**Background**

Laboratories that test cameras, inertial sensors and stabilised mounts need to reproduce the motion of a vehicle or boat on an ordinary bench. They need a compact three-axis motion simulator platform: a powered table that heaves, pitches and rolls under a payload.

**Goals**

- Carry 20 kg, centred and screwed down, with its centre of mass up to 100 mm above the table.
- Heave at least 40 mm, at 200 mm/s or more.
- Tilt 15 degrees about any horizontal axis from mid-height.
- While loaded, withstand a hand pushing with 200 N at the table's edge, either downwards or horizontally towards the centre.
- Keep sideways play at the table under 1 mm.
- After an emergency stop or power loss, never drop. The table may sink to its lowest position, at no more than 10 mm/s.

**Constraints**

- Parked, it fits within a 280 mm circle and 450 mm of height.
- It weighs no more than 15 kg, so that one person can lift it onto the bench.
- The bench has three M8 bolts coming up from below, evenly spaced on a 180 mm circle, and a cable hole in the middle.
- Payloads are fixed from above with M4 screws.
- An existing cabinet supplies 48 V and 720 W continuous, RS485 commands and normally closed stop contacts. It also holds the motion computer.
- Use is indoors and dry, with workshop dust, for hours at a time.
- Volume is 120 platforms a year.
- The maker is a small machine-building shop. It has no casting or moulding tools, and one fitter assembles and services the platform with hand tools.

The designer's answer:

**What the legs must carry**

I take three supports at 72 mm radius. A hand pressing 200 N on the rim above one support loads it with 200 × (125 + 36)/108 = 298 N. Payload and table add (20 + 1.75) × 9.81/3 = 71 N, and the leg's own moving parts 6 N. At 15 degrees the payload's centre, 133 mm above the top joints, shifts 34 mm, which adds 62 N. The tilt also lengthens the levers, for another 20 N. The worst leg carries about 460 N.

A horizontal push is harder. The worst support takes two thirds of it, 133 N, at the top of a long lever.

**Three motions from three legs**

A hexapod would do the job, but it needs six drives for three wanted motions. A central column with a gimbal puts the whole weight on one heave drive and fills the middle, where the cables should run.

I choose three upright electric cylinders between two round plates. Each has a tangential hinge below and a Hooke joint above. With only those joints the machine locks: three legs of four freedoms, less twelve for two closed loops, leave none. A swivel about each rod gives 15 − 12 = 3. The price is a small side shift as the plate tilts, about 72 × (1 − cos 15°)/2 = 1.2 mm.

**Stroke and height**

Fifteen degrees about any axis asks 72 × sin 15° = 18.6 mm each way from a leg. The stroke is 50 mm between rubber bumpers. Limit switches open 3 mm before each, so 44 mm is free at speed.

A motor folded beside the cylinder would shorten the leg but add a belt and pulleys. The in-line leg gives a parked height of 393 mm, so the belt buys nothing.

**Screw and motor**

A 12 mm ball screw with 5 mm lead gives 250 mm/s at 3000 rpm. A 4 mm lead gives exactly 200, with nothing spare. A 10 mm lead needs 0.81 N m for 460 N, more than the motor's rating.

At 5 mm lead and 90 % efficiency, 460 N takes 0.41 N m. The frameless 48 V motor gives 0.64 N m rated and 1.27 peak, or 724 and 1436 N at the rod. The rest is for acceleration and friction. The jaw coupling is rated 3 N m. Two 7000 angular contact bearings hold the screw, so the coupling passes torque only.

Two acetal keys on the piston run in barrel grooves and stop the rod turning. At peak torque each takes about 1.27/(2 × 0.0213) = 30 N.

**Holding the table sideways**

The foot hinges alone stop the table moving sideways. With the rods out, 133 N acts 380 mm above the hinge: 51 N m across bearings 23.6 mm apart, or 2.1 kN each. Plain bushes with 0.03 mm play would let the top swing 0.03 × 380/23.6 = 0.5 mm each way, the whole allowance.

So each heel plate carries two GE 8 C spherical bearings, rated 5.85 kN dynamic, set against each other by shims on the foot pins. The pins are 42CrMo4. Their 8 mm journals see 2.3 kN at 4.3 mm, about 200 MPa. Feet, heels and forks are C45 steel.

Higher up, the 25 mm rod is guided by a lined bush in the front cap and two wear rings on the piston. Its weakest section is the thread relief, 19.8 mm outside and 17 mm bore. With the rod out it sees about 10 N m on 348 mm³, or 30 MPa.

**Taking the load past the motor**

Leg loads through the motor housing would also load its bearing seats and thin end shield. Four 8 mm steel pillars on a 49.5 mm square run from the heel to the motor's front flange, and their studs clamp it to the adapter above. The housing hangs between them, with its corners cut away to clear them.

**Swivel and Hooke joint**

A shoulder screw in two flanged composite bushes forms the swivel. A disc spring holds it shut with 375 N. A push on the far rim of the tilted table lifts a leg by about 175 N, which doesn't open the joint. The steel cross runs in the same bushes, with 0.04 mm end play set by shims. The passive joints have no stops; the strokes limit them.

**Stopping without a brake**

The screws back-drive. Spring brakes would hold the table, but they lengthen every motor, and the brief allows sinking. When the stop loop opens or the supply fails, transistors short the windings and the motors drag against the falling load. I estimate 3 mm/s. An off-centre payload tilts the table on its way down.

**Making 120 a year**

With three legs, that means 360 of most pieces. Motor housing and barrel are extruded, about 15 and 44 m a year, then bored. Their cooling grooves, switch slots and keyways come with the section. The plates are laser-cut blanks, faced and turned. The piston is turned from 6061 and the other aluminium pieces are milled from it, with mating seats and spigots cut in one set-up where alignment counts. Rods are bored from thick tube, ground and chromed. Bumpers are cut from rubber sheet.

Motor kits, screws, bearings, bushes, couplings, springs and connectors are bought.

**Wires**

Each motor cover holds its driver board, which reads a magnet on the shaft's tail, so the encoder needs no cable. The three drive sockets face inwards, and the harness (not in the model yet) leaves through a 23 mm hole in the base. It crosses only the foot hinges, which swing 3 degrees at most. Limit switch leads run down the leg's inner side. The phase leads lie slack in a trough, so the cover draws back 30 mm and a finger can release the plug.

**Assembly and service**

The screw, nut and piston go together first, then rod, bearing block, barrel and cap. The built motor plugs into the coupling and the pillars fix it. Cover and heel follow. Feet go on the base, legs into the feet, and the top plate with its forks last.

A leg comes out by four pins, two at the foot and two at the upper fork, all sliding fits. The M8 bench bolts end under the feet, so they must not reach more than 10 mm into the base.

**Check against the brief**

- Payload 20 kg and 200 N downwards: met, 460 N against 724 N rated on the worst leg.
- 200 N horizontally: to be tested. With the rods out the foot bearings see about 2.3 kN, on top of up to 1 kN of axial preload. The foot's 5 mm ears take 2.3 kN × 6.7 mm = 15 N m, about 170 MPa; the notches at pin hole and pin shoulder must be worked out first.
- Heave: met, 44 mm between switches against 40.
- Speed: met, 250 mm/s against 200.
- Tilt: met from mid-height, 18.6 of 22 mm each way. Near either end of the heave less tilt is left.
- Side play: missed on paper, and to be tested. With the rods out, the foot pins' sliding fit alone gives 0.02 × 380/23.6 = 0.32 mm each way, and the rod's guides add 0.08. Three such legs let the table shift 4/3 of that, 1.07 mm from end to end against 1. The foot pins need a closer or clamped fit.
- Sinking after a stop: estimated 3 mm/s against 10; to be tested. At 15 degrees the lowest leg carries 139 N, not 77, so nearer 5 mm/s. Before release I must calculate the windings' drag and how long the capacitor keeps them shorted.
- Size: met, 250 mm across and 393 mm high, against 280 and 450.
- Mass: about 13 kg estimated, against 15; to be weighed.
- Commands and stop: met, RS485 and a normally closed contact on each drive socket.
- Supply: met at the rated current, 3 × 48 V × 5 A = 720 W, but missed at the peaks. Each drive limits its supply current to 8 A, and three such peaks together take 1152 W. The limit must be set to 5 A. At 150 mm/s the peak torque alone would need 240 W, so from somewhat below that speed upwards some acceleration is then lost.
- Bench and payload screws: met, M8 on 180 mm and twelve M4 threads.
- Dust: rod wipers, sealed screw bearings and a filtered vent; long running to be tested. The motor covers' connector windows still need seals, and the heat of motor and board a calculation.
- Tooling and hand-tool service: met. Nothing is cast or moulded by the shop.
- Volume: not shown until the fitter's hours for one platform are known.

The weak spots are the missing brake, the side play that remains in the sliding foot pins, and the side shift in tilt.

design.py (build123d, millimetres) builds the pieces and their assembly, and ends with product, the parts list, where each made piece names the folder of its shop programs. Its other words: bodies: what moves as one, the first standing still; joins: how the copies of a body hold; joints: a tree, each at 0 in the pose drawn; stops: copies that meet at the end of a range; loops: pins that close a linkage; couples: gears, screws, belts and cables; cables: drawn only; order: each copy with the way it comes from, and how far; show: about six seconds of the product at work; stands: false if it is held, hung or bolted down; mounted: what a wall, door or bench holds; carries: the load of its use; yearly: how many are made in a year; spec: the ratings, loads, sizes and flows of such a product; drives: what moves each axis; tools: tool points with their payload; unit: two parts of one bought reducer or screw. Part 1 of 2:

FILE: design.py
"""Three-axis motion platform: three servo cylinders, each on a hinge below and a swivelling Hooke joint above."""
import math

from build123d import *


# A leg's own frame: x points outward, y along the foot's hinge, z up. Sizes that end in _Z are heights over the floor.

# ---- Fits and screws
LEAD_IN = 0.5  # chamfer on bores, spigots and shaft ends
EDGE_BREAK = 0.3  # on cut edges that a hand meets
PILOT_PLAY = 0.04  # comes off each spigot
RUN_PLAY = 0.03  # comes off each pin that runs in a bush
END_PLAY = 0.04  # along each hinge of the cross, once its shims are picked
BOND = 0.04  # glue line, on the diameter
BEARING_FIT = 0.005  # k5, on the motor's shaft
BUSH_FIT = 0.05  # wrapped bushes and the wiper's case are this much over their H7 seats
PITCH = {2.5: 0.45, 3: 0.5, 4: 0.7, 5: 0.8, 6: 1.0, 8: 1.25}
CLEAR = {2.5: 2.7, 3: 3.4, 4: 4.5, 5: 5.5}
COUNTERBORE = {3: 6, 4: 7.5, 5: 9.5}
CAP_HEAD = {2.5: (4.5, 2), 3: (5.5, 2.5), 4: (7, 3), 5: (8.5, 4)}  # ISO 4762: head and key
DOWEL_D, DOWEL_L, DOWEL_HOLE = 4, 10, 6
DOWEL_SLOT_L, DOWEL_SLOT_W = 5, 4.02  # in each plate, the second dowel of a pair stands in a slot that points at the first

# ---- Plates
PLATE_D, PLATE_T, PLATE_EDGE = 250, 10, 1
CENTRE_HOLE = 23
LEG_RADIUS = 72
LEG_ANGLES = (210, 330, 90)
ANCHOR_THREAD, ANCHOR_CIRCLE = 8, 180  # one under each foot, for bolts that come up through the bench
PAYLOAD_HOLES = (32, 48)  # M4 over each leg, free for the whole thickness

# ---- Foot hinge
FOOT_W, FOOT_T, FOOT_R = 62, 8, 3
FOOT_HOLES = 48
HINGE_Z = 30
EAR_R, EAR_LEAN, EAR_ROOT = 11, 20, 6
FOOT_SPAN = 42  # over the ears
FOOT_GAP = 32
FOOT_DOWELS = (FOOT_SPAN + FOOT_GAP) / 2  # one under the middle of each ear
HEEL_Z = 44
LUG_W, LUG_R, LUG_BORE, LUG_SEAT = 30, 11, 13.5, 5.7
HEEL_SINK = 3
FORK_LEAD = 1  # lead-in at the tips of each fork
BUSH_ID, BUSH_OD, BUSH_L, BUSH_FLANGE, BUSH_WALL = 8, 10, 5.5, 15, 1  # ISO 3547 flanged bush
SHIM_D, SHIM_BORE, SHIM_T = 16, 10.1, 0.1  # DIN 988, picked from 0.1 up and caught under a bush's flange
PIN_CAP_D, PIN_CAP_T, PIN_CIRCLE = 22, 3, 14
PIN_L = 15
# The feet alone hold the plate sideways, so each has two spherical bearings that its pins set against each other.
SPHERE_BORE, SPHERE_D, SPHERE_W, RACE_D, RACE_W = 8, 13, 8, 16, 5  # GE 8 C, ISO 12240-1
RACE_FIT, SPHERE_PRELOAD = 0.02, 0.01  # the seat is M7; each shim goes this far past touching, and the ears give: under 1 kN, or 50 MPa on a liner rated 90
SPHERE_SPAN = LUG_W - 2 * LUG_SEAT + RACE_W  # between their centres
FOOT_SHIM_D, FOOT_SHIM_BORE, FOOT_SHIM_T = 9.9, 8.2, 0.3  # on each journal, made up from rings of 0.01 to 0.3 until the end play is just gone; one more takes up wear
FOOT_PIN_D, FOOT_PIN_CIRCLE = 10, 15  # in the ear
FOOT_PIN_PLAY = 0.01  # g6 in ear and bearing: the pin slides in and out by hand
FOOT_PIN_L = (FOOT_SPAN - SPHERE_SPAN - SPHERE_W) / 2 - FOOT_SHIM_T + SPHERE_PRELOAD  # from its cap to its shoulder
FOOT_JOURNAL_L = FOOT_SHIM_T + SPHERE_W
PRY_D, PRY_H = 20, 1  # a groove under the cap's rim takes a screwdriver's blade
PILLAR_D, PILLAR_EDGE = 8, 0.3
PILLAR_SEAT, PILLAR_FLATS, PILLAR_THREAD = 3, 7, 11.5  # its foot stands in the heel
STUD_L, STUD_THREAD = 14, 11  # on its head, through the motor's flange into the adapter

# ---- Servo motor; its face is the usual 60 mm one: spigot 50, four holes on a circle of 70
MOTOR_W, MOTOR_R = 60, 5
MOTOR_SPIGOT, MOTOR_CIRCLE, SPIGOT_H = 50, 70, 3
TIE_SQUARE = MOTOR_CIRCLE * math.cos(math.radians(45))
NOTCH, NOTCH_EDGE = 19, 1  # the corners are cut away for the pillars, this far from the middle
COVER_Z, COVER_H, SHIELD_T, HOUSING_L, FLANGE_T = 66, 22, 3, 43, 6
SHIELD_Z = COVER_Z + COVER_H
HOUSING_Z = SHIELD_Z + SHIELD_T
FLANGE_Z = HOUSING_Z + HOUSING_L
PILLAR_Z = HEEL_Z + FOOT_T - PILLAR_SEAT
PILLAR_L = FLANGE_Z - PILLAR_Z
FIN_SLOTS, FIN_SLOT_W, FIN_SLOT_DEPTH = (6, 10, 14), 2, 2
MOTOR_SCREWS = (30, 50)
MOTOR_THREAD = 11
HEAD_SINK = 3.3  # for an M3 head
STATOR_Z, STATOR_D, STATOR_L, STATOR_BORE, STATOR_SLOTS = 104, 50, 22, 35, 18
WINDING_H, WINDING_RIM, COIL_RADIUS = 4, 2, 20.8
ROTOR_D, ROTOR_BORE, ROTOR_POLES, ROTOR_OVERHANG = 33.8, 26, 20, 2
ROTOR_Z, ROTOR_L = STATOR_Z - ROTOR_OVERHANG, STATOR_L + 2 * ROTOR_OVERHANG
HOUSING_BORE = 48
FRONT_BEARING = (10, 15.1, 26, 8)  # 6000: bore, inner ring, outside, width
REAR_BEARING = (8, 12.5, 22, 7)  # 608
BALL_SHARE = 0.15  # a ball's radius, as a share of the bearing's outside less its bore
FRONT_SEAT = FRONT_BEARING[2] + BOND / 2  # H7, for retaining compound
FRONT_BEARING_Z = FLANGE_Z - SPIGOT_H
SHIELD_SPIGOT_H, SHIELD_TONGUE_H, SHIELD_TONGUE_PLAY = 2, 1.5, 0.2
SHIELD_BOSS_D, SHIELD_BOSS_H, SHIELD_BORE = 28, 4.5, 17
GUARD_D, GUARD_CORE, GUARD_T, TROUGH_H = 38, 26, 1, 5  # a spool on the shield holds the phase leads' slack, and keeps it off shaft and rotor
SEAM_SLOT_W, SEAM_SLOT_H = 7, 1.5  # in the outer side, between shield and housing
SEAM_SLOT_DEPTH, SEAM_SLOT_R = 2, 1.7
REAR_BEARING_Z = HOUSING_Z + SHIELD_SPIGOT_H - REAR_BEARING[3]
WAVE_OD, WAVE_ID, WAVE_T, WAVE_H = 21.6, 17.8, 0.3, 1.2  # free height 2.06
THROAT = 22  # the bores that the coupling turns in
SHAFT_Z, SHAFT_D, SHAFT_COLLAR, SHAFT_COLLAR_H = 80, 8, 28, 2
SHAFT_REAR_SHOULDER, SHAFT_FRONT_SHOULDER = 11, 13
TARGET_OD, TARGET_ID, TARGET_H = 8, 4, 3  # the encoder's magnet

# ---- Driver board in the motor's cover
COVER_WALL, COVER_FLOOR, POCKET_R = 2, 1.8, 4
POCKET = ((56, 34), (22, 56), (34, 42))  # three crossed rectangles
WELL = ((-28, 16.5, 34), (-17, 16.5, 39), (8, 28, 17), (-1, 11, 56))  # the room under the board: from x, to x, width
BOARD_Z, BOARD_T, BOARD_R = 75, 1.6, 1.5
BOARD_CORNERS = [(25, 14), (22.5, 16.5), (14, 16.5), (8, 20.5), (8, 25), (5.5, 27.5), (-8, 27.5), (-10.5, 25), (-10.5, 20), (-13, 20), (-16.5, 16.3), (-25, 16.3), (-27.5, 14)]  # one half
BOARD_SLIDE = 2.5  # it slides this far to put its socket through the window
BOARD_HOLES = [(-5, 23.5), (-5, -23.5), (20.5, 12.3), (20.5, -12.3)]
BOARD_THREAD = 5.2
BOARD_TOP = BOARD_Z + BOARD_T
DRIVE_POLES, DRIVE_PITCH, DRIVE_HOLE = 6, 3.81, 1.2  # MC 1,5/6-G-3,81 header
DRIVE_W, DRIVE_DEEP, DRIVE_H, DRIVE_REACH = 24.25, 9.2, 7.25, 8
DRIVE_X = -21.8  # its row of pins
WINDOW_W, WINDOW_H, WINDOW_R = 27.6, 7.8, 1.7  # longer than the header by its round corners
PHASE_X, PHASE_PITCH, PHASE_HOLE, PHASE_POST = 18.5, 3.96, 1.7, 1.14  # JST B3P-VH header, by its row of posts
PHASE_W, PHASE_BASE, PHASE_POST_H, PHASE_H = 11.82, 3.2, 10.9, 16.5  # the VHR-3N plug seats on the header's base
PHASE_FRONT, PHASE_BACK = -2, 4.8  # the sides of both bodies, from the posts
PHASE_MIDDLE = (PHASE_FRONT + PHASE_BACK) / 2
LOCK_W, LOCK_H, LOCK_X, LOCK_BARB, LOCK_BARB_Z = 9.42, 9.4, -3.7, 0.6, 7.4  # the header's lock wall
LATCH_W, LATCH_T, LATCH_X, LATCH_ROOT_Z, LATCH_PLAY = 5, 0.9, -5.7, 12, 0.1  # the plug's latch
PLUG_WINDOW = (13.4, 14, 2.1)  # shield and housing stand clear of plug and latch: along x, along y, corner
PLUG_WINDOW_X, PLUG_WINDOW_Z = 18.9, 94  # its middle and its top
LIMIT_POLES, LIMIT_PITCH, LIMIT_HOLE, LIMIT_WALL = 4, 2.5, 0.95, 0.8  # JST XH header
LIMIT_W, LIMIT_DEEP, LIMIT_H, LIMIT_PLUG_H, LIMIT_ROW = 12.4, 5.75, 7, 9.8, 0.5  # its pins stand LIMIT_ROW off its middle
LIMIT_X, LIMIT_Y = -13.2, 13.4  # under the board
LIMIT_WINDOW = (13, 6.4, 1.7)  # in the cover's floor: along x, along y, corner
GRIP = 0.04  # of a plug's contacts in its socket

# ---- Cylinder
ADAPTER_Z = FLANGE_Z + FLANGE_T
ADAPTER_W, ADAPTER_H, ADAPTER_R = 62, 18, 5
ADAPTER_BORE, ADAPTER_RECESS, ADAPTER_CIRCLE, ADAPTER_SINK, ADAPTER_THREAD = 28, 3.5, 40, 9, 9.5
BLOCK_Z = ADAPTER_Z + ADAPTER_H
BARREL_W, BARREL_R, BARREL_SCREWS = 52, 4, 40
BLOCK_H, BARREL_L, CAP_T = 30, 122, 12
BARREL_Z = BLOCK_Z + BLOCK_H
CAP_Z = BARREL_Z + BARREL_L
BLOCK_PILOT_H, BLOCK_SINK, BLOCK_THREAD, RETAINER_SINK = 2, 15, 8.5, 12
BARREL_BORE, BARREL_THREAD = 41, 12.5
T_SLOT_AT, T_SLOT_MOUTH, T_SLOT_DEPTH = 8, 4.8, 3.5
T_SLOT_W, T_SLOT_LIP = 6.2, 1.3
FLUTE_AT, FLUTE_W, FLUTE_DEPTH = 16, 3, 1
KEYWAY_W, KEYWAY_TO = 6.4, 22.5
C_SLOT_Y, C_SLOT_MOUTH = 15, 3.2  # two in the inner side
C_SLOT_X, C_SLOT_D = -23.4, 4.2  # the 4 mm round slot of cylinder switches
SWITCH_W, SWITCH_L, SWITCH_POINT = 3, 20, 6  # it senses this far below its upper end
SWITCH_BEYOND = 3  # past the magnet's last place; it opens 6 from the magnet
LEAD_D = 2
TIE_Y, TIE_Z, TIE_HOLE, TIE_DEPTH = 16, 150, 4, 7  # a push-mount tie holds both leads to the adapter
TIE_FOOT, TIE_HEAD, TIE_HEAD_H, TIE_W, TIE_T = 4.1, 7, 2, 2.5, 1
PLUG_Z, PLUG_D, PLUG_H = 252, 15, 7
PLUG_THREAD, PLUG_L, PLUG_VENT = 6, 5, 2.5  # the barrel breathes through it as the rod moves
CAP_BOSS_D, CAP_BOSS_H, CAP_BOSS_EDGE = 43, 3, 2
CAP_SINK = 6.5
WIPER_D = 32
WIPER_H, WIPER_LIP, WIPER_SQUEEZE, WIPER_SINK = 5, 2, 0.15, 6
GUIDE_OD, GUIDE_L, CAP_BORE = 28, 10, 26  # ISO 3547 wrapped bush
STROKE = 50

# ---- Screw drive
THRUST_BEARING = (10, 15.1, 26, 8)  # 7000 angular contact, two back to back
SCREW_Z = BARREL_Z + SPIGOT_H  # the screw's shoulder
THRUST_Z = SCREW_Z - 2 * THRUST_BEARING[3]
SCREW_D, SCREW_LEAD, SCREW_L = 12, 5, 105
SCREW_COLLAR, SCREW_COLLAR_H = 13, 4  # shrunk on and ground by its maker; a 7000 asks for a shoulder of 12.5
JOURNAL_L, JOURNAL_THREAD, JOURNAL_PITCH, DRIVE_END_L = 25, 8.5, 0.75, 8.5
TIP_D, TIP_L, TIP_BUSH_D, TIP_BUSH_L = 8, 10, 16.6, 7  # the bush runs 0.2 clear of the rod's bore, and catches the tip when the leg is knocked
CLIP_T, CLIP_GROOVE, CLIP_SLOT = 0.8, 7.6, 0.9  # DIN 471
SPACER_D, SPACER_BORE, SPACER_H = 14, 10.2, 2
LOCKNUT_D, LOCKNUT_FACE, LOCKNUT_H = 18, 13.5, 5.2  # size 0 bearing nut with a friction ring
LOCKNUT_SLOT_W, LOCKNUT_SLOT_DEPTH = 3, 1.8
RETAINER_D, RETAINER_T, RETAINER_BORE, RETAINER_CIRCLE = 40, 4, 13.6, 35
RETAINER_RELIEF, RETAINER_NOSE, RETAINER_NOSE_H = 20, 16, 2
RETAINER_GAP = 0.4  # the outer rings stand this far out of the block, so that the retainer clamps them
LOWER_BUMPER_D, LOWER_BUMPER_BORE, LOWER_BUMPER_T = 36, 16.2, 9  # 90 Shore A; it gives 5 before the nut's screws land
LOWER_BUMPER_NOTCH = 8  # for their heads; glued on with the notches over the retainer's threads
UPPER_BUMPER_D, UPPER_BUMPER_T = 40, 3  # 90 Shore A
HUB_D, HUB_L, JAW_GAP, JAW_L, JAW_BORE = 20, 8, 8, 7, 10
HUB_SLIT, HUB_SCREW_X, HUB_SCREW_Y = 1, 6.7, 2.5
COUPLING_Z = SCREW_Z - JOURNAL_L - DRIVE_END_L - JAW_GAP / 2  # its middle
NUT_Z = SCREW_Z + RETAINER_T + LOWER_BUMPER_T
NUT_D, NUT_L, NUT_FLANGE, NUT_FLANGE_T, NUT_FLATS, NUT_CIRCLE = 24, 31, 40, 10, 30, 32  # SFS 1205
PISTON_Z = NUT_Z + NUT_FLANGE_T
PISTON_L = CAP_Z - SPIGOT_H - UPPER_BUMPER_T - STROKE - PISTON_Z
PISTON_D, PISTON_SEAT, PISTON_NECK, PISTON_NECK_L, PISTON_THREAD = 40.4, 38, 32, 6, 11.2  # the neck keeps the bumper off the magnet
PISTON_BORE_L = NUT_L - NUT_FLANGE_T + 0.5
RING_D, RING_L, RING_PLAY, RING_SPLIT = 40.97, 6, 0.1, 2  # wear rings, split so that they can grow when warm
MAGNET_D, MAGNET_H = 40, 4
MAGNET_Z = PISTON_Z + PISTON_L - PISTON_NECK_L
KEY_W, KEY_L, KEY_H, KEY_FLOOR, KEY_AT = 6, 20, 5, 17.2, 17
KEY_FIT = 0.08  # keeps a key in its seat until the barrel shuts it in
ROD_D = 25
ROD_TOP = 328  # where the rod end begins
ROD_PLAY = 0.05  # the chrome takes up 0.02 of it
ROD_BORE = 17  # H7, bored true to the outside within 0.02
ROD_THREAD, ROD_PITCH, ROD_THREAD_L, ROD_RELIEF, ROD_RELIEF_L = 22, 1.5, 17, 19.8, 3.15
ROD_Z = PISTON_Z + PISTON_L  # its shoulder
ROD_L = ROD_TOP - ROD_Z

# ---- Swivel and Hooke joint
FORK_Z, CROSS_Z, TOP_Z = 335, 360, 383
SWIVEL_L, SWIVEL_THREAD, SWIVEL_THREAD_L, SWIVEL_HEAD, SWIVEL_HEAD_H = 20, 6, 11, 13, 5.5  # ISO 7379 shoulder screw
END_THREAD, END_PITCH, END_RELIEF, END_RELIEF_L = 18, 1, 16.4, 2
END_FLATS = 22
WASHER_D, WASHER_BORE, WASHER_T = 16, 8.4, 1.6  # ISO 7089
SPRING_D, SPRING_BORE, SPRING_T, SPRING_FREE = 16, 8.2, 0.6, 1.05  # DIN 2093 B
SPRING_FITTED = 0.75  # shimmed to this, it holds the swivel shut with 375 N
WASHER_Z = FORK_Z - SWIVEL_L + SPRING_FITTED
END_COLLAR = FORK_Z - BUSH_WALL - ROD_TOP
END_L = ROD_TOP - SHIM_T - BUSH_WALL - WASHER_T - WASHER_Z
END_SOCKET = 15  # depth of the rod's thread
FORK_SPAN, FORK_R, FORK_BASE = 38, 10, 8
FORK_PAD, FORK_PAD_R = 12, 3.5  # a pad between the ears takes the whole thread of the swivel screw
CROSS_W, CROSS_L = 16, 26
FORK_GAP = CROSS_W + 2 * (SHIM_T + BUSH_WALL) + END_PLAY
UPPER_GAP = CROSS_L + 2 * (SHIM_T + BUSH_WALL) + END_PLAY
UPPER_SPAN, UPPER_DOWELS = 42, 35
UPPER_HOLES, UPPER_THREAD, UPPER_DRILL = (16, 50), 7.1, 8.2  # blind in the top plate
UPPER_W, UPPER_L, UPPER_T, UPPER_R = 26, 60, 6, 4  # it lies between the payload's holes
UPPER_BRIDGE, UPPER_BRIDGE_R = 14, 5  # the flange is cut back to this, to clear the lower fork

LOW = (Align.CENTER, Align.CENTER, Align.MIN)
HIGH = (Align.CENTER, Align.CENTER, Align.MAX)


# ---- Patterns and features that several pieces share
def grid(x, y=None):
    """The corners of a rectangle about the origin."""
    return [(i * x / 2, j * (y or x) / 2) for i, j in ((1, 1), (-1, 1), (-1, -1), (1, -1))]


def polar(radius, angle):
    return (radius * math.cos(math.radians(angle)), radius * math.sin(math.radians(angle)))


def four_on(circle, start=0):
    return [polar(circle / 2, start + 90 * k) for k in range(4)]


def pair(x, y):
    return [(x, y), (x, -y)]


def row(x, count, pitch):
    return [(x, (k - (count - 1) / 2) * pitch) for k in range(count)]


def on_legs(points):
    """Points of a leg's frame, on all three legs."""
    return [polar(math.hypot(LEG_RADIUS + x, y), a + math.degrees(math.atan2(y, LEG_RADIUS + x))) for a in LEG_ANGLES for x, y in points]


def top_face(z):
    return Location((0, 0, z))


def under_face(z):
    return Location((0, 0, z), (0, 180, 0))


def both_sides(span, z, along):
    """Two faces that look away from each other along "x" or "y"."""
    if along == "y":
        return [Location((0, s * span / 2, z), (-90 * s, 0, 0)) for s in (1, -1)]
    return [Location((s * span / 2, 0, z), (0, 90 * s, 0)) for s in (1, -1)]


def on_top(points, z):
    return [Location((x, y, z)) for x, y in points]


def from_below(points, z):
    return [Location((x, y, z), (0, 180, 0)) for x, y in points]


def rim(builder, z, d):
    """The round edges of that diameter at that height."""
    return builder.edges().filter_by(GeomType.CIRCLE).filter_by(lambda e: abs(e.radius - d / 2) < 1e-3 and abs(e.arc_center.Z - z) < 1e-3 and abs(e.normal().Z) > 0.99)


def drill_depth(d, thread):
    return thread + 2.5 * PITCH[d]


def tapped_hole(d, thread, core=None):
    """A blind thread with its core hole, below z = 0."""
    with BuildPart() as hole:
        Cylinder(d / 2, thread, align=HIGH)
        Cylinder((d - PITCH[d]) / 2, core or drill_depth(d, thread), align=HIGH)
    return hole.part


def seat(d, depth):
    """A bore with its lead-in, below z = 0."""
    with BuildPart() as bore:
        Cylinder(d / 2, depth, align=HIGH)
        Cone(d / 2, d / 2 + LEAD_IN, LEAD_IN, align=HIGH)
    return bore.part


def dowel_seats(span):
    """A reamed hole and a slot for two dowels along y, with their lead-ins, below z = 0."""
    with BuildPart() as seats:
        for grow, depth, taper in ((0, DOWEL_HOLE, 0), (2 * LEAD_IN, LEAD_IN, 45)):
            with BuildSketch():
                with Locations((0, -span / 2)):
                    SlotOverall(DOWEL_SLOT_L + grow, DOWEL_SLOT_W + grow, rotation=90)
            extrude(amount=-depth, taper=taper)
        with Locations((0, span / 2)):
            add(seat(DOWEL_D, DOWEL_HOLE))
    return seats.part


def pin_seat(depth, d=BUSH_ID, circle=PIN_CIRCLE):
    """The bore for a pin and the four M3 threads round it, through an ear."""
    with BuildPart() as holes:
        add(seat(d, depth))
        with Locations(four_on(circle)):
            Cylinder(3 / 2, depth, align=HIGH)
    return holes.part


def ear_outline(radius, height):
    """A round-topped ear that leans out and blends into its plate; its centre stands height above y = 0."""
    x, y = polar(radius, EAR_LEAN)
    base = x + (height + y) * math.tan(math.radians(EAR_LEAN))
    with BuildSketch() as ear:
        with BuildLine():
            ThreePointArc((x, height + y), (0, height + radius), (-x, height + y))
            Polyline((-x, height + y), (-base, 0), (-base - EAR_ROOT, 0), (-base - EAR_ROOT, -1), (base + EAR_ROOT, -1), (base + EAR_ROOT, 0), (base, 0), (x, height + y))
        make_face()
        fillet(ear.vertices().filter_by(lambda v: abs(abs(v.X) - base) < 1e-3), EAR_ROOT)
    return ear.sketch


def tongue_outline(height):
    """A straight ear with a round end; its centre stands height above y = 0."""
    with BuildSketch() as ear:
        Rectangle(2 * FORK_R, height, align=(Align.CENTER, Align.MIN))
        with Locations((0, height)):
            Circle(FORK_R)
    return ear.sketch


def gap_outline(gap, floor, tip):
    """The gap of a fork, flared at its tips."""
    with BuildSketch() as slot:
        half = [(gap / 2, floor), (gap / 2, tip - FORK_LEAD), (gap / 2 + 2 * FORK_LEAD, tip + FORK_LEAD)]
        Polygon(*half, *[(-x, y) for x, y in reversed(half)], align=None)
    return slot.sketch


def motor_outline():
    with BuildSketch() as outline:
        Rectangle(MOTOR_W, MOTOR_W)
        with Locations(grid(2 * NOTCH + MOTOR_W)):
            RectangleRounded(MOTOR_W, MOTOR_W, TIE_SQUARE / 2 - NOTCH, mode=Mode.SUBTRACT)
        fillet(outline.vertices().filter_by(lambda v: max(abs(v.X), abs(v.Y)) > MOTOR_W / 2 - 1e-3), NOTCH_EDGE)
    return outline.sketch


def housing_section(bore):
    with BuildSketch() as section:
        add(motor_outline())
        with Locations([p for x in FIN_SLOTS for p in grid(2 * x, MOTOR_W)]):  # cooling grooves
            RectangleRounded(FIN_SLOT_W, 2 * FIN_SLOT_DEPTH, 0.6, mode=Mode.SUBTRACT)
        Circle(bore / 2, mode=Mode.SUBTRACT)
    return section.sketch


def c_slot(mouth):
    """A round slot about the origin, open to the barrel's inner side."""
    with BuildSketch() as slot:
        Circle(C_SLOT_D / 2)
        Rectangle(BARREL_W / 2 + C_SLOT_X, mouth, align=(Align.MAX, Align.CENTER))
    return slot.sketch


def barrel_section(bore):
    with BuildSketch() as section:
        RectangleRounded(BARREL_W, BARREL_W, BARREL_R)
        for angle in (0, 90, 270):
            with Locations(Rot(0, 0, angle)):
                with Locations(pair(BARREL_W / 2, FLUTE_AT)):
                    RectangleRounded(2 * FLUTE_DEPTH, FLUTE_W, 0.6, mode=Mode.SUBTRACT)
                with Locations(pair(BARREL_W / 2, T_SLOT_AT)):
                    Rectangle(2 * T_SLOT_LIP + 1, T_SLOT_MOUTH, mode=Mode.SUBTRACT)
                with Locations(pair(BARREL_W / 2 - (T_SLOT_DEPTH + T_SLOT_LIP) / 2, T_SLOT_AT)):
                    RectangleRounded(T_SLOT_DEPTH - T_SLOT_LIP, T_SLOT_W, 0.6, mode=Mode.SUBTRACT)
        with Locations(pair(C_SLOT_X, C_SLOT_Y)):
            add(c_slot(C_SLOT_MOUTH), mode=Mode.SUBTRACT)
        Circle(bore / 2, mode=Mode.SUBTRACT)
        RectangleRounded(2 * KEYWAY_TO, KEYWAY_W, 0.4, mode=Mode.SUBTRACT)
        with Locations(grid(BARREL_SCREWS)):  # screw ports
            Circle((5 - PITCH[5]) / 2, mode=Mode.SUBTRACT)
    return section.sketch


def plug_window(flare=0):
    length, width, corner = PLUG_WINDOW
    with BuildSketch() as window:
        with Locations((PLUG_WINDOW_X, 0)):
            RectangleRounded(length + 2 * flare, width + 2 * flare, corner + flare)
    return window.sketch


def seam_slot():
    with BuildSketch() as slot:
        with Locations((MOTOR_W / 2, 0)):
            RectangleRounded(2 * SEAM_SLOT_DEPTH, SEAM_SLOT_W, SEAM_SLOT_R)
    return slot.sketch


def board_outline():
    with BuildSketch() as outline:
        Polygon(*BOARD_CORNERS, *[(x, -y) for x, y in reversed(BOARD_CORNERS)], align=None)
        fillet(outline.vertices(), BOARD_R)
    return outline.sketch


ANCHORS = [polar(ANCHOR_CIRCLE / 2, angle) for angle in LEG_ANGLES]
SHIELD_SCREWS, COVER_SCREWS = grid(*MOTOR_SCREWS)[::2], grid(*MOTOR_SCREWS)[1::2]  # the cover comes off while the motor stays shut
LIMIT_PINS = [(LIMIT_X + x, LIMIT_Y + y) for y, x in row(LIMIT_ROW, LIMIT_POLES, LIMIT_PITCH)]


# ---- Plates
def make_base_plate():
    with BuildPart() as plate:
        Cylinder(PLATE_D / 2, PLATE_T, align=LOW)
        chamfer(plate.edges().filter_by(GeomType.CIRCLE), PLATE_EDGE)
        with Locations(top_face(PLATE_T), under_face(0)):
            add(seat(CENTRE_HOLE, PLATE_T), mode=Mode.SUBTRACT)
        with Locations(on_legs(grid(FOOT_HOLES))):
            Hole(5 / 2)
        with Locations(ANCHORS):
            Hole(ANCHOR_THREAD / 2)
        with Locations([leg * top_face(PLATE_T) for leg in LEGS]):
            add(dowel_seats(FOOT_DOWELS), mode=Mode.SUBTRACT)
    return plate.part


def make_top_plate():
    with BuildPart() as plate:
        Cylinder(PLATE_D / 2, PLATE_T, align=LOW)
        chamfer(plate.edges().filter_by(GeomType.CIRCLE), PLATE_EDGE)
        with Locations(on_legs(grid(*PAYLOAD_HOLES))):
            Hole(4 / 2)
        chamfer(rim(plate, PLATE_T, 4), EDGE_BREAK)
        with Locations(from_below(on_legs(grid(*UPPER_HOLES)), 0)):
            add(tapped_hole(4, UPPER_THREAD, UPPER_DRILL), mode=Mode.SUBTRACT)
        with Locations([leg * under_face(0) for leg in LEGS]):
            add(dowel_seats(UPPER_DOWELS), mode=Mode.SUBTRACT)
    return plate.part


# ---- Foot hinge
def make_foot():
    pivot = HINGE_Z - PLATE_T
    with BuildPart() as foot:
        with BuildSketch():
            RectangleRounded(FOOT_W, FOOT_W, FOOT_R)
            with Locations(grid(FOOT_HOLES)):
                Circle(CLEAR[5] / 2, mode=Mode.SUBTRACT)
        extrude(amount=FOOT_T)
        with BuildSketch(Plane.XZ):
            with Locations((0, FOOT_T)):
                add(ear_outline(EAR_R, pivot - FOOT_T))
        extrude(amount=FOOT_SPAN / 2, both=True)
        extrude(Plane.YZ * gap_outline(FOOT_GAP, FOOT_T, pivot + EAR_R), amount=FOOT_W / 2, both=True, mode=Mode.SUBTRACT)
        with Locations(both_sides(FOOT_SPAN, pivot, "y")):
            add(pin_seat(FOOT_SPAN / 2, FOOT_PIN_D, FOOT_PIN_CIRCLE), mode=Mode.SUBTRACT)
        with Locations(from_below(pair(0, FOOT_DOWELS / 2), 0)):
            add(seat(DOWEL_D, DOWEL_HOLE), mode=Mode.SUBTRACT)
    return foot.part


def make_heel():
    drop = HEEL_Z - HINGE_Z
    with BuildPart() as heel:
        with BuildSketch():
            RectangleRounded(FOOT_W, FOOT_W, FOOT_R)
        extrude(amount=FOOT_T)
        with BuildSketch(Plane.XZ):
            add(ear_outline(LUG_R, drop), rotation=180)
        extrude(amount=LUG_W / 2, both=True)
        with Locations(both_sides(LUG_W, -drop, "y")):
            add(seat(RACE_D - RACE_FIT, LUG_SEAT), mode=Mode.SUBTRACT)
            Hole(LUG_BORE / 2, LUG_W / 2)
        with Locations(from_below(grid(TIE_SQUARE), 0)):
            CounterBoreHole(CLEAR[5] / 2, COUNTERBORE[5] / 2, HEEL_SINK)
        with Locations(on_top(grid(TIE_SQUARE), FOOT_T)):
            add(seat(PILLAR_D, PILLAR_SEAT), mode=Mode.SUBTRACT)
    return heel.part


def make_foot_pin():
    spigot, journal, length = FOOT_PIN_D - FOOT_PIN_PLAY, SPHERE_BORE - FOOT_PIN_PLAY, FOOT_PIN_L + FOOT_JOURNAL_L
    with BuildPart() as pin:
        Cylinder(PRY_D / 2, PRY_H, align=LOW)
        with Locations(top_face(PRY_H)):
            Cylinder(PIN_CAP_D / 2, PIN_CAP_T - PRY_H, align=LOW)
        Cylinder(spigot / 2, FOOT_PIN_L, align=HIGH)
        Cylinder(journal / 2, length, align=HIGH)
        chamfer(rim(pin, PIN_CAP_T, PIN_CAP_D) + rim(pin, -length, journal), LEAD_IN)
        with Locations(four_on(FOOT_PIN_CIRCLE)):
            Hole(CLEAR[3] / 2)
    return pin.part


def make_pivot_pin():
    with BuildPart() as pin:
        Cylinder(PIN_CAP_D / 2, PIN_CAP_T, align=LOW)
        Cylinder((BUSH_ID - RUN_PLAY) / 2, PIN_L, align=HIGH)
        chamfer(rim(pin, PIN_CAP_T, PIN_CAP_D) + rim(pin, -PIN_L, BUSH_ID - RUN_PLAY), LEAD_IN)
        with Locations(four_on(PIN_CIRCLE)):
            Hole(CLEAR[3] / 2)
    return pin.part


def make_pillar():
    foot = PILLAR_D - PILOT_PLAY
    with BuildPart() as pillar:
        Cylinder(foot / 2, PILLAR_SEAT, align=LOW)
        chamfer(rim(pillar, 0, foot), PILLAR_EDGE)
        Box(PILLAR_D, PILLAR_FLATS, PILLAR_SEAT, align=LOW, mode=Mode.INTERSECT)  # spanner flats
        with Locations(top_face(PILLAR_SEAT)):
            Cylinder(PILLAR_D / 2, PILLAR_L - PILLAR_SEAT, align=LOW)
        with Locations(top_face(PILLAR_L)):
            Cylinder(5 / 2, STUD_L, align=LOW)
        chamfer(rim(pillar, PILLAR_L + STUD_L, 5), LEAD_IN)
        with Locations(under_face(0)):
            add(tapped_hole(5, PILLAR_THREAD), mode=Mode.SUBTRACT)
    return pillar.part


# ---- Servo motor
def make_motor_flange():
    outer, inner = MOTOR_SPIGOT - PILOT_PLAY, STATOR_D
    with BuildPart() as flange:
        with BuildSketch():
            RectangleRounded(MOTOR_W, MOTOR_W, MOTOR_R)
            with Locations(grid(TIE_SQUARE)):
                Circle(CLEAR[5] / 2, mode=Mode.SUBTRACT)
        extrude(amount=FLANGE_T)
        with Locations(on_top(grid(*MOTOR_SCREWS), FLANGE_T)):
            CounterBoreHole(CLEAR[3] / 2, COUNTERBORE[3] / 2, HEAD_SINK)
        with Locations(top_face(FLANGE_T)):
            Cylinder(outer / 2, SPIGOT_H, align=LOW)
        Cylinder(inner / 2, SPIGOT_H, align=HIGH)
        chamfer(rim(flange, FLANGE_T + SPIGOT_H, outer) + rim(flange, -SPIGOT_H, inner), LEAD_IN)
        with Locations(top_face(FLANGE_T + SPIGOT_H)):
            add(seat(THROAT, FLANGE_T), mode=Mode.SUBTRACT)
        with Locations(under_face(-SPIGOT_H)):
            add(seat(FRONT_SEAT, FRONT_BEARING[3]), mode=Mode.SUBTRACT)
    return flange.part


def make_motor_housing():
    with BuildPart() as housing:
        extrude(housing_section(HOUSING_BORE), amount=HOUSING_L)
        with Locations(top_face(HOUSING_L)):
            add(seat(STATOR_D + BOND, FLANGE_Z - STATOR_Z), mode=Mode.SUBTRACT)
        with Locations(under_face(0)):
            add(seat(HOUSING_BORE, 2 * LEAD_IN), mode=Mode.SUBTRACT)
        extrude(plug_window(), amount=PLUG_WINDOW_Z - HOUSING_Z, mode=Mode.SUBTRACT)
        with Locations(on_top(grid(*MOTOR_SCREWS), HOUSING_L) + from_below(grid(*MOTOR_SCREWS), 0)):
            add(tapped_hole(3, MOTOR_THREAD), mode=Mode.SUBTRACT)
    return housing.part


def make_rear_shield():
    floor = SHIELD_T + SHIELD_SPIGOT_H
    top = floor + TROUGH_H + GUARD_T
    mouth = Plane.XY.offset(-SHIELD_BOSS_H)
    with BuildPart() as shield:
        extrude(motor_outline(), amount=SHIELD_T)
        Cylinder((HOUSING_BORE - PILOT_PLAY) / 2, floor, align=LOW)
        chamfer(rim(shield, floor, HOUSING_BORE - PILOT_PLAY), LEAD_IN)
        with BuildSketch():  # the tongue centres and clocks the cover
            RectangleRounded(*(side - SHIELD_TONGUE_PLAY for side in POCKET[0]), POCKET_R)
        extrude(amount=-SHIELD_TONGUE_H)
        chamfer(shield.edges().group_by(Axis.Z)[0], LEAD_IN)
        Cylinder(SHIELD_BOSS_D / 2, SHIELD_BOSS_H, align=HIGH)
        Cylinder(GUARD_CORE / 2, top, align=LOW)
        with Locations(top_face(top)):
            Cylinder(GUARD_D / 2, GUARD_T, align=HIGH)
            add(seat(REAR_BEARING[2], SHIELD_Z + top - REAR_BEARING_Z + WAVE_H), mode=Mode.SUBTRACT)
        Hole(SHIELD_BORE / 2)
        with Locations(grid(*MOTOR_SCREWS)):
            Hole(CLEAR[3] / 2)
        extrude(mouth * plug_window(), amount=PLUG_WINDOW_Z - SHIELD_Z + SHIELD_BOSS_H, mode=Mode.SUBTRACT)
        extrude(mouth * plug_window(LEAD_IN), amount=LEAD_IN, taper=45, mode=Mode.SUBTRACT)  # leads the latch past the boss
        extrude(Plane.XY.offset(SHIELD_T) * seam_slot(), amount=-SEAM_SLOT_H, mode=Mode.SUBTRACT)
    return shield.part


def make_motor_cover():
    ledge = BOARD_Z - COVER_Z
    with BuildPart() as cover:
        extrude(motor_outline(), amount=COVER_H)
        with BuildSketch(Plane.XY.offset(ledge)):
            for x, y in POCKET:
                RectangleRounded(x, y, POCKET_R)
        extrude(amount=COVER_H, mode=Mode.SUBTRACT)
        with BuildSketch(Plane.XY.offset(COVER_FLOOR)):
            for start, end, width in WELL:
                with Locations(((start + end) / 2, 0)):
                    RectangleRounded(end - start, width, POCKET_R)
        extrude(amount=ledge - COVER_FLOOR, mode=Mode.SUBTRACT)
        with BuildSketch():  # window for the limit plug
            with Locations((LIMIT_X, LIMIT_Y)):
                RectangleRounded(*LIMIT_WINDOW)
        extrude(amount=COVER_FLOOR, mode=Mode.SUBTRACT)
        with BuildSketch(Plane.YZ.offset(-MOTOR_W / 2)):  # window for the drive socket
            with Locations((0, ledge + BOARD_T + DRIVE_H / 2)):
                RectangleRounded(WINDOW_W, WINDOW_H, WINDOW_R)
        extrude(amount=2 * COVER_WALL, mode=Mode.SUBTRACT)
        with Locations(COVER_SCREWS):
            Hole(CLEAR[3] / 2)
        with Locations(on_top(SHIELD_SCREWS, COVER_H)):  # room for the heads of the shield's screws
            Hole(COUNTERBORE[3] / 2, HEAD_SINK)
        with Locations(on_top(BOARD_HOLES, ledge)):
            add(tapped_hole(2.5, BOARD_THREAD), mode=Mode.SUBTRACT)
    return cover.part


def shaft_steps():
    """The motor shaft from its tail: diameter, and the height at which it ends."""
    steps = [
        (TARGET_ID - BOND, SHAFT_Z + TARGET_H),
        (REAR_BEARING[0] + BEARING_FIT, REAR_BEARING_Z + REAR_BEARING[3]),
        (SHAFT_REAR_SHOULDER, ROTOR_Z - SHAFT_COLLAR_H),
        (SHAFT_COLLAR, ROTOR_Z),
        (ROTOR_BORE - BOND, ROTOR_Z + ROTOR_L),
        (SHAFT_FRONT_SHOULDER, FRONT_BEARING_Z),
        (FRONT_BEARING[0] + BEARING_FIT, ADAPTER_Z),
        (SHAFT_D, COUPLING_Z - JAW_GAP / 2),
    ]
    return [(d, z - SHAFT_Z) for d, z in steps]


def make_motor_shaft():
    steps = shaft_steps()
    starts = [0] + [z for _, z in steps]
    with BuildPart() as shaft:
        for (d, end), start in zip(steps, starts):
            with Locations(top_face(start)):
                Cylinder(d / 2, end - start, align=LOW)
        chamfer([e for k in (0, 1) for e in rim(shaft, starts[k], steps[k][0])] + [e for k in (4, 6, 7) for e in rim(shaft, steps[k][1], steps[k][0])], LEAD_IN)
    return shaft.part


def make_driver_board():
    with BuildPart() as board:
        extrude(board_outline(), amount=BOARD_T)
        with Locations(BOARD_HOLES):
            Hole(CLEAR[2.5] / 2)
        with Locations(row(DRIVE_X, DRIVE_POLES, DRIVE_PITCH)):
            Hole(DRIVE_HOLE / 2)
        with Locations(row(PHASE_X, 3, PHASE_PITCH)):
            Hole(PHASE_HOLE / 2)
        with Locations(LIMIT_PINS):
            Hole(LIMIT_HOLE / 2)
    return board.part


# ---- Cylinder
def make_adapter():
    with BuildPart() as adapter:
        with BuildSketch():
            RectangleRounded(ADAPTER_W, ADAPTER_W, ADAPTER_R)
        extrude(amount=ADAPTER_H)
        chamfer(adapter.faces().sort_by(Axis.Z)[-1].outer_wire().edges(), LEAD_IN)
        chamfer(adapter.faces().sort_by(Axis.Z)[0].outer_wire().edges(), EDGE_BREAK)
        with Locations(top_face(ADAPTER_H)):
            add(seat(ADAPTER_BORE, ADAPTER_H), mode=Mode.SUBTRACT)
        with Locations(under_face(0)):
            add(seat(MOTOR_SPIGOT, ADAPTER_RECESS), mode=Mode.SUBTRACT)
        with Locations(from_below(four_on(ADAPTER_CIRCLE), 0)):
            CounterBoreHole(CLEAR[4] / 2, COUNTERBORE[4] / 2, ADAPTER_SINK)
        with Locations(from_below(grid(TIE_SQUARE), 0)):
            add(tapped_hole(5, ADAPTER_THREAD), mode=Mode.SUBTRACT)
        with Locations(Pos(0, TIE_Y, 0) * both_sides(ADAPTER_W, TIE_Z - ADAPTER_Z, "x")[1]):
            add(seat(TIE_HOLE, TIE_DEPTH), mode=Mode.SUBTRACT)
    return adapter.part


def make_bearing_block():
    top = BLOCK_H + SPIGOT_H - RETAINER_GAP
    with BuildPart() as block:
        with BuildSketch():
            RectangleRounded(BARREL_W, BARREL_W, BARREL_R)
        extrude(amount=BLOCK_H)
        Cylinder((BARREL_BORE - PILOT_PLAY) / 2, top, align=LOW)
        Cylinder((ADAPTER_BORE - PILOT_PLAY) / 2, BLOCK_PILOT_H, align=HIGH)
        chamfer(rim(block, top, BARREL_BORE - PILOT_PLAY) + rim(block, -BLOCK_PILOT_H, ADAPTER_BORE - PILOT_PLAY), LEAD_IN)
        Hole(THROAT / 2)
        with Locations(top_face(top)):
            add(seat(THRUST_BEARING[2], SCREW_Z - THRUST_Z - RETAINER_GAP), mode=Mode.SUBTRACT)
        with Locations(from_below(grid(BARREL_SCREWS), 0)):
            CounterBoreHole(CLEAR[5] / 2, COUNTERBORE[5] / 2, BLOCK_SINK)
        with Locations(from_below(four_on(RETAINER_CIRCLE, 45), 0)):
            CounterBoreHole(CLEAR[3] / 2, COUNTERBORE[3] / 2, RETAINER_SINK)
        with Locations(from_below(four_on(ADAPTER_CIRCLE), 0)):
            add(tapped_hole(4, BLOCK_THREAD), mode=Mode.SUBTRACT)
    return block.part


def make_bearing_retainer():
    with BuildPart() as retainer:
        Cylinder(RETAINER_D / 2, RETAINER_T, align=LOW)
        Cylinder(RETAINER_NOSE / 2, RETAINER_T + RETAINER_NOSE_H, align=LOW)  # centres the bumper
        chamfer(rim(retainer, RETAINER_T, RETAINER_D) + rim(retainer, RETAINER_T + RETAINER_NOSE_H, RETAINER_NOSE), 0.3)
        Hole(RETAINER_BORE / 2)
        Hole(RETAINER_RELIEF / 2, 1)  # clears the inner ring
        with Locations(four_on(RETAINER_CIRCLE, 45)):
            Hole(3 / 2)
    return retainer.part


def make_bearing_spacer():
    with BuildPart() as spacer:
        Cylinder(SPACER_D / 2, SPACER_H, align=LOW)
        Hole(SPACER_BORE / 2)
    return spacer.part


def make_barrel():
    with BuildPart() as barrel:
        extrude(barrel_section(BARREL_BORE), amount=BARREL_L)
        with Locations(top_face(BARREL_L), under_face(0)):
            add(seat(BARREL_BORE, 2 * LEAD_IN), mode=Mode.SUBTRACT)
        with Locations(on_top(grid(BARREL_SCREWS), BARREL_L) + from_below(grid(BARREL_SCREWS), 0)):
            Hole(5 / 2, BARREL_THREAD)
        with Locations(both_sides(BARREL_W, PLUG_Z - BARREL_Z, "y")[1]):  # grease port
            Hole(PLUG_THREAD / 2, BARREL_W / 4)
    return barrel.part


def make_front_cap():
    top = CAP_T + CAP_BOSS_H
    with BuildPart() as cap:
        with BuildSketch():
            RectangleRounded(BARREL_W, BARREL_W, BARREL_R)
        extrude(amount=CAP_T)
        Cylinder(CAP_BOSS_D / 2, top, align=LOW)
        fillet(rim(cap, top, CAP_BOSS_D), CAP_BOSS_EDGE)
        Cylinder((BARREL_BORE - PILOT_PLAY) / 2, SPIGOT_H, align=HIGH)
        chamfer(rim(cap, -SPIGOT_H, BARREL_BORE - PILOT_PLAY), LEAD_IN)
        Hole(CAP_BORE / 2)
        with Locations(top_face(top)):
            add(seat(WIPER_D, WIPER_SINK), mode=Mode.SUBTRACT)
        with Locations(under_face(-SPIGOT_H)):
            add(seat(GUIDE_OD, GUIDE_L), mode=Mode.SUBTRACT)
        with Locations(on_top(grid(BARREL_SCREWS), CAP_T)):
            CounterBoreHole(CLEAR[5] / 2, COUNTERBORE[5] / 2, CAP_SINK)
    return cap.part


def make_piston():
    neck = PISTON_L - PISTON_NECK_L
    with BuildPart() as piston:
        Cylinder(PISTON_NECK / 2, PISTON_L, align=LOW)
        Cylinder(PISTON_SEAT / 2, neck, align=LOW)
        chamfer(rim(piston, 0, PISTON_SEAT) + rim(piston, neck, PISTON_SEAT) + rim(piston, PISTON_L, PISTON_NECK), 0.3)
        with Locations(top_face(RING_L + RING_PLAY)):  # the land between the wear rings
            Cylinder(PISTON_D / 2, neck - 2 * (RING_L + RING_PLAY), align=LOW)
        with Locations(under_face(0)):
            add(seat(NUT_D + RUN_PLAY, PISTON_BORE_L), mode=Mode.SUBTRACT)
        Hole(ROD_THREAD / 2)
        with Locations(from_below(four_on(NUT_CIRCLE, 45), 0)):
            add(tapped_hole(4, PISTON_THREAD), mode=Mode.SUBTRACT)
        with BuildSketch(*both_sides(2 * KEY_FLOOR, KEY_AT, "x")):
            SlotOverall(KEY_L, KEY_W)
        extrude(amount=KEY_H, mode=Mode.SUBTRACT)
    return piston.part


def make_piston_key():
    with BuildPart() as key:
        with BuildSketch():
            SlotOverall(KEY_L, KEY_W + KEY_FIT)
        extrude(amount=KEY_H)
        chamfer(key.edges().group_by(Axis.Z)[0] + key.edges().group_by(Axis.Z)[-1], 0.3)
    return key.part


def make_wear_ring():
    with BuildPart() as ring:
        Cylinder(RING_D / 2, RING_L, align=LOW)
        chamfer(ring.edges().filter_by(GeomType.CIRCLE), 0.3)
        Hole((PISTON_SEAT + BOND) / 2)
        Box(RING_SPLIT, RING_D, RING_L, align=(Align.CENTER, Align.MIN, Align.MIN), mode=Mode.SUBTRACT)
    return ring.part


def make_tip_bush():
    with BuildPart() as bush:
        Cylinder(TIP_BUSH_D / 2, TIP_BUSH_L, align=LOW)
        chamfer(bush.edges().filter_by(GeomType.CIRCLE), LEAD_IN)
        Hole(TIP_D / 2)
    return bush.part


def make_rod():
    with BuildPart() as rod:
        Cylinder((ROD_D - ROD_PLAY) / 2, ROD_L, align=LOW)
        chamfer(rim(rod, ROD_L, ROD_D - ROD_PLAY), LEAD_IN)
        Cylinder(ROD_RELIEF / 2, ROD_RELIEF_L, align=HIGH)
        with Locations(top_face(-ROD_RELIEF_L)):
            Cylinder(ROD_THREAD / 2, ROD_THREAD_L - ROD_RELIEF_L, align=HIGH)
        chamfer(rim(rod, -ROD_THREAD_L, ROD_THREAD), 1)
        with Locations(under_face(-ROD_THREAD_L)):
            add(seat(ROD_BORE, ROD_THREAD_L + ROD_L), mode=Mode.SUBTRACT)
        with Locations(top_face(ROD_L)):
            add(seat(END_THREAD, END_SOCKET), mode=Mode.SUBTRACT)
    return rod.part


def make_rod_end():
    with BuildPart() as end:
        Cylinder(ROD_D / 2, END_COLLAR, align=LOW)
        chamfer(rim(end, END_COLLAR, ROD_D), LEAD_IN)
        Box(ROD_D, END_FLATS, END_COLLAR, align=LOW, mode=Mode.INTERSECT)  # spanner flats
        Cylinder(END_RELIEF / 2, END_RELIEF_L, align=HIGH)
        with Locations(top_face(-END_RELIEF_L)):
            Cylinder(END_THREAD / 2, END_L - END_RELIEF_L, align=HIGH)
        chamfer(rim(end, -END_L, END_THREAD), 0.7)
        with Locations(top_face(END_COLLAR), under_face(-END_L)):
            add(seat(BUSH_OD, END_L), mode=Mode.SUBTRACT)
    return end.part


def lower_bumper_outline():
    with BuildSketch() as outline:
        Circle(LOWER_BUMPER_D / 2)
        Circle(LOWER_BUMPER_BORE / 2, mode=Mode.SUBTRACT)
        with PolarLocations(LOWER_BUMPER_D / 2, 4, start_angle=45):
            SlotCenterToCenter(LOWER_BUMPER_D - NUT_CIRCLE, LOWER_BUMPER_NOTCH, mode=Mode.SUBTRACT)
    return outline.sketch


def make_lower_bumper():
    with BuildPart() as bumper:
        extrude(lower_bumper_outline(), amount=LOWER_BUMPER_T)
    return bumper.part


def make_upper_bumper():
    with BuildPart() as bumper:
        Cylinder(UPPER_BUMPER_D / 2, UPPER_BUMPER_T, align=LOW)
        Hole(CAP_BORE / 2)
    return bumper.part


# ---- Hooke joint
def make_lower_fork():
    pivot = CROSS_Z - FORK_Z
    with BuildPart() as fork:
        extrude(Plane.YZ * tongue_outline(pivot), amount=FORK_SPAN / 2, both=True)
        extrude(Plane.XZ * gap_outline(FORK_GAP, SWIVEL_THREAD_L, pivot + FORK_R), amount=2 * FORK_R, both=True, mode=Mode.SUBTRACT)
        with BuildSketch(Plane.XY.offset(FORK_BASE)):  # room for the upper fork's ears, beside the pad
            with Locations(pair(0, FORK_PAD / 2 + FORK_R)):
                RectangleRounded(FORK_GAP, 2 * FORK_R, FORK_PAD_R)
        extrude(amount=SWIVEL_THREAD_L - FORK_BASE, mode=Mode.SUBTRACT)
        with Locations(both_sides(FORK_SPAN, pivot, "x")):
            add(pin_seat(FORK_SPAN / 2), mode=Mode.SUBTRACT)
        Hole(SWIVEL_THREAD / 2)
    return fork.part


def make_cross():
    with BuildPart() as cross:
        Box(CROSS_W, CROSS_L, CROSS_W)
        with Locations(both_sides(CROSS_W, 0, "x") + both_sides(CROSS_L, 0, "y")):
            add(seat(BUSH_OD, CROSS_W), mode=Mode.SUBTRACT)
    return cross.part

def make_upper_fork():
    """Drawn ears up; its seat is z = 0."""
    pivot = TOP_Z - CROSS_Z
    with BuildPart() as fork:
        extrude(Plane.XZ * tongue_outline(pivot), amount=UPPER_SPAN / 2, both=True)
        extrude(Plane.YZ * gap_outline(UPPER_GAP, 0, pivot + FORK_R), amount=2 * FORK_R, both=True, mode=Mode.SUBTRACT)
        with BuildSketch():
            RectangleRounded(UPPER_W, UPPER_L, UPPER_R)
            with Locations([(s * (UPPER_BRIDGE + UPPER_W) / 2, 0) for s in (1, -1)]):
                RectangleRounded(UPPER_W, UPPER_GAP, UPPER_BRIDGE_R, mode=Mode.SUBTRACT)
            with Locations(grid(*UPPER_HOLES)):
                Circle(CLEAR[4] / 2, mode=Mode.SUBTRACT)
        extrude(amount=UPPER_T)
        with Locations(both_sides(UPPER_SPAN, pivot, "y")):
            add(pin_seat(UPPER_SPAN / 2), mode=Mode.SUBTRACT)
        with Locations(from_below(pair(0, UPPER_DOWELS / 2), 0)):
            add(seat(DOWEL_D, DOWEL_HOLE), mode=Mode.SUBTRACT)
    return fork.part


# ---- Bought parts
def make_cap_screw(d, length):
    head, key = CAP_HEAD[d]
    with BuildPart() as screw:
        Cylinder(head / 2, d, align=LOW)
        Cylinder(d / 2, length, align=HIGH)
        chamfer(rim(screw, d, head) + rim(screw, -length, d), 0.1 * d)
        with BuildSketch(Plane.XY.offset(d)):
            RegularPolygon(key / 2, 6, major_radius=False)
        extrude(amount=-0.55 * d, mode=Mode.SUBTRACT)
    return screw.part


def make_dowel():
    with BuildPart() as dowel:
        Cylinder(DOWEL_D / 2, DOWEL_L, align=LOW)
        chamfer(dowel.edges().filter_by(GeomType.CIRCLE), 0.4)
    return dowel.part


def make_pivot_bush():
    with BuildPart() as bush:
        Cylinder((BUSH_OD + BUSH_FIT) / 2, BUSH_L - BUSH_WALL, align=HIGH)
        Cylinder(BUSH_FLANGE / 2, BUSH_WALL, align=LOW)
        Hole(BUSH_ID / 2)
        chamfer(rim(bush, BUSH_WALL - BUSH_L, BUSH_OD + BUSH_FIT) + rim(bush, BUSH_WALL, BUSH_ID), 0.4)
    return bush.part


def make_washer(outside, bore, thickness):
    with BuildPart() as washer:
        Cylinder(outside / 2, thickness, align=LOW)
        Hole(bore / 2)
    return washer.part


def make_disc_spring():
    """Drawn free; its outer edge stands on z = 0."""
    with BuildPart() as spring:
        with BuildSketch(Plane.XZ):
            Polygon((SPRING_D / 2, 0), (SPRING_D / 2, SPRING_T), (SPRING_BORE / 2, SPRING_FREE), (SPRING_BORE / 2, SPRING_FREE - SPRING_T), align=None)
        revolve(axis=Axis.Z)
    return spring.part


def make_sphere():
    with BuildPart() as ring:
        Sphere(SPHERE_D / 2)
        Cylinder(SPHERE_D, SPHERE_W, mode=Mode.INTERSECT)
        Hole(SPHERE_BORE / 2)
        chamfer(rim(ring, SPHERE_W / 2, SPHERE_BORE) + rim(ring, -SPHERE_W / 2, SPHERE_BORE), 0.3)
    return ring.part


def make_race():
    """The outer ring with its liner as one"""
    with BuildPart() as ring:
        Cylinder(RACE_D / 2, RACE_W)
        chamfer(ring.edges().filter_by(GeomType.CIRCLE), 0.3)
        Sphere(SPHERE_D / 2, mode=Mode.SUBTRACT)
    return ring.part


def make_rod_bush():
    with BuildPart() as bush:
        Cylinder((GUIDE_OD + BUSH_FIT) / 2, GUIDE_L, align=LOW)
        Hole(ROD_D / 2)
        chamfer(bush.edges().filter_by(GeomType.CIRCLE), 0.3)
    return bush.part


def make_wiper():
    lip, outer, tip = (ROD_D - ROD_PLAY) / 2 - WIPER_SQUEEZE, (WIPER_D + BUSH_FIT) / 2, WIPER_H + WIPER_LIP
    with BuildPart() as wiper:
        with BuildSketch(Plane.XZ):
            Polygon((lip + 0.8, 0), (outer, 0), (outer, WIPER_H), (lip + 2, WIPER_H), (lip + 0.8, tip), (lip, tip), (lip, tip - 0.5), (lip + 0.8, WIPER_H - 1), align=None)
        revolve(axis=Axis.Z)
    return wiper.part


def make_inner_ring(bore, shoulder, outside, width):
    with BuildPart() as ring:
        Cylinder(shoulder / 2, width, align=LOW)
        Hole(bore / 2)
        chamfer(rim(ring, 0, bore) + rim(ring, width, bore), 0.3)
        with Locations(top_face(width / 2)):  # raceway
            Torus((outside + bore) / 4, BALL_SHARE * (outside - bore) + 0.05, mode=Mode.SUBTRACT)
    return ring.part


def make_outer_ring(bore, shoulder, outside, width):
    """The ring with its balls and shields as one"""
    with BuildPart() as ring:
        Cylinder(outside / 2, width, align=LOW)
        chamfer(ring.edges().filter_by(GeomType.CIRCLE), 0.3)
        Hole(shoulder / 2 + 0.05)
        with Locations(top_face(width / 2)):
            Torus((outside + bore) / 4, BALL_SHARE * (outside - bore))
    return ring.part


def make_wave_washer():
    wave = (WAVE_H - WAVE_T) / 2
    inner, outer = [Edge.make_spline([(*polar(d / 2, a), wave + wave * math.cos(math.radians(3 * a))) for a in range(0, 360, 10)], periodic=True) for d in (WAVE_ID, WAVE_OD)]
    with BuildPart() as washer:
        extrude(Face.make_surface_from_curves(inner, outer), amount=WAVE_T, dir=(0, 0, 1))
    return washer.part


def coil_sides():
    with BuildSketch() as slots:
        with PolarLocations(COIL_RADIUS, STATOR_SLOTS):
            Rectangle(3.2, 3.8)
    return slots.sketch


def make_stator():
    with BuildPart() as stack:
        with BuildSketch():
            Circle(STATOR_D / 2)
            Circle(STATOR_BORE / 2, mode=Mode.SUBTRACT)
            with PolarLocations(STATOR_BORE / 2, STATOR_SLOTS):  # slot mouths between the teeth
                Rectangle(4, 1.2, mode=Mode.SUBTRACT)
            add(coil_sides(), mode=Mode.SUBTRACT)
        extrude(amount=STATOR_L)
    return stack.part


def make_windings():
    outer, inner = STATOR_D / 2 - WINDING_RIM, STATOR_BORE / 2 + 1.3
    with BuildPart() as windings:
        with Locations(top_face(STATOR_L), under_face(0)):
            Cylinder(outer, WINDING_H, align=LOW)
        Hole(inner)
        ends = windings.edges().filter_by(GeomType.CIRCLE).group_by(Axis.Z)
        chamfer(ends[0] + ends[-1], 0.3 * WINDING_H)
        with Locations(top_face(-WINDING_H), top_face(STATOR_L + WINDING_H)):
            with PolarLocations((outer + inner) / 2, STATOR_SLOTS):  # between the coils
                Box(outer - inner + 2, 0.8, 1.5 * WINDING_H, mode=Mode.SUBTRACT)
        extrude(coil_sides(), amount=STATOR_L)
    return windings.part


def make_rotor():
    with BuildPart() as rotor:
        with BuildSketch():
            Circle(ROTOR_D / 2)
            Circle(ROTOR_BORE / 2, mode=Mode.SUBTRACT)
            with PolarLocations(ROTOR_D / 2, ROTOR_POLES):  # between the magnets
                Rectangle(4.2, 0.5, mode=Mode.SUBTRACT)
        extrude(amount=ROTOR_L)
        add(seat(ROTOR_BORE, 2 * LEAD_IN), rotation=(180, 0, 0), mode=Mode.SUBTRACT)
    return rotor.part


def make_ring_magnet(outside, bore, height):
    with BuildPart() as magnet:
        Cylinder(outside / 2, height, align=LOW)
        Hole(bore / 2)
        chamfer(magnet.edges().filter_by(GeomType.CIRCLE), 0.2)
    return magnet.part


def make_coupling_hub():
    """Its jaws stand on z = 0."""
    with BuildPart() as hub:
        with BuildSketch():
            Circle(HUB_D / 2)
            Circle(SHAFT_D / 2, mode=Mode.SUBTRACT)
            Rectangle(HUB_D, HUB_SLIT, align=(Align.MIN, Align.CENTER), mode=Mode.SUBTRACT)
        extrude(amount=-HUB_L)
        with BuildSketch():
            for angle in (90, 270):
                Polygon((0, 0), polar(HUB_D, angle - 22.5), polar(HUB_D, angle + 22.5), align=None)
            Circle(HUB_D / 2, mode=Mode.INTERSECT)
            Circle(JAW_BORE / 2, mode=Mode.SUBTRACT)
        extrude(amount=JAW_L)
        with Locations(HUB_SCREW):
            CounterBoreHole(CLEAR[2.5] / 2, CAP_HEAD[2.5][0] / 2 + 0.15, 0.01, HUB_SCREW_Y + HUB_SLIT / 4)
            Cylinder(CAP_HEAD[2.5][0] / 2 + 0.15, HUB_D, align=LOW, mode=Mode.SUBTRACT)
            Hole(2.5 / 2)
    return hub.part


def make_spider():
    with BuildPart() as spider:
        with BuildSketch():
            for angle in (45, 135, 225, 315):
                Polygon((0, 0), polar(HUB_D, angle - 22.5), polar(HUB_D, angle + 22.5), align=None)
            Circle(JAW_BORE / 2 - 0.2)
            Circle(HUB_D / 2 - 0.2, mode=Mode.INTERSECT)
        extrude(amount=JAW_GAP / 2, both=True)
    return spider.part


def make_ball_screw():
    journal = THRUST_BEARING[0]
    with BuildPart() as screw:
        Cylinder(SCREW_D / 2, SCREW_L, align=LOW)  # the ball thread, at its major diameter
        Cylinder(SCREW_COLLAR / 2, SCREW_COLLAR_H, align=LOW)
        Cylinder(TIP_D / 2, SCREW_L + TIP_L, align=LOW)
        Cylinder(journal / 2, JOURNAL_L, align=HIGH)
        Cylinder(SHAFT_D / 2, JOURNAL_L + DRIVE_END_L, align=HIGH)
        chamfer(rim(screw, SCREW_L + TIP_L, TIP_D) + rim(screw, -JOURNAL_L, journal) + rim(screw, -JOURNAL_L - DRIVE_END_L, SHAFT_D), LEAD_IN)
        with BuildSketch(Plane.XY.offset(SCREW_L + TIP_BUSH_L)):  # circlip groove
            Circle(TIP_D)
            Circle(CLIP_GROOVE / 2, mode=Mode.SUBTRACT)
        extrude(amount=CLIP_SLOT, mode=Mode.SUBTRACT)
    return screw.part


def make_ball_nut():
    with BuildPart() as nut:
        with BuildSketch():
            Circle(NUT_FLANGE / 2)
            Rectangle(NUT_FLANGE, NUT_FLATS, mode=Mode.INTERSECT)
            with Locations(four_on(NUT_CIRCLE, 45) + four_on(NUT_CIRCLE)[::2]):
                Circle(CLEAR[4] / 2, mode=Mode.SUBTRACT)
        extrude(amount=NUT_FLANGE_T)
        Cylinder(NUT_D / 2, NUT_L, align=LOW)
        chamfer(rim(nut, NUT_L, NUT_D), 0.8)
        Hole(SCREW_D / 2)
        with Locations(top_face(0), top_face(NUT_L)):  # seats of the wipers
            Hole((SCREW_D + NUT_D) / 4, 1)
        with Locations(both_sides(NUT_FLATS, NUT_FLANGE_T / 2, "y")[1]):  # grease hole
            Hole(2.5, (NUT_FLATS - SCREW_D) / 2 - 1)
    return nut.part
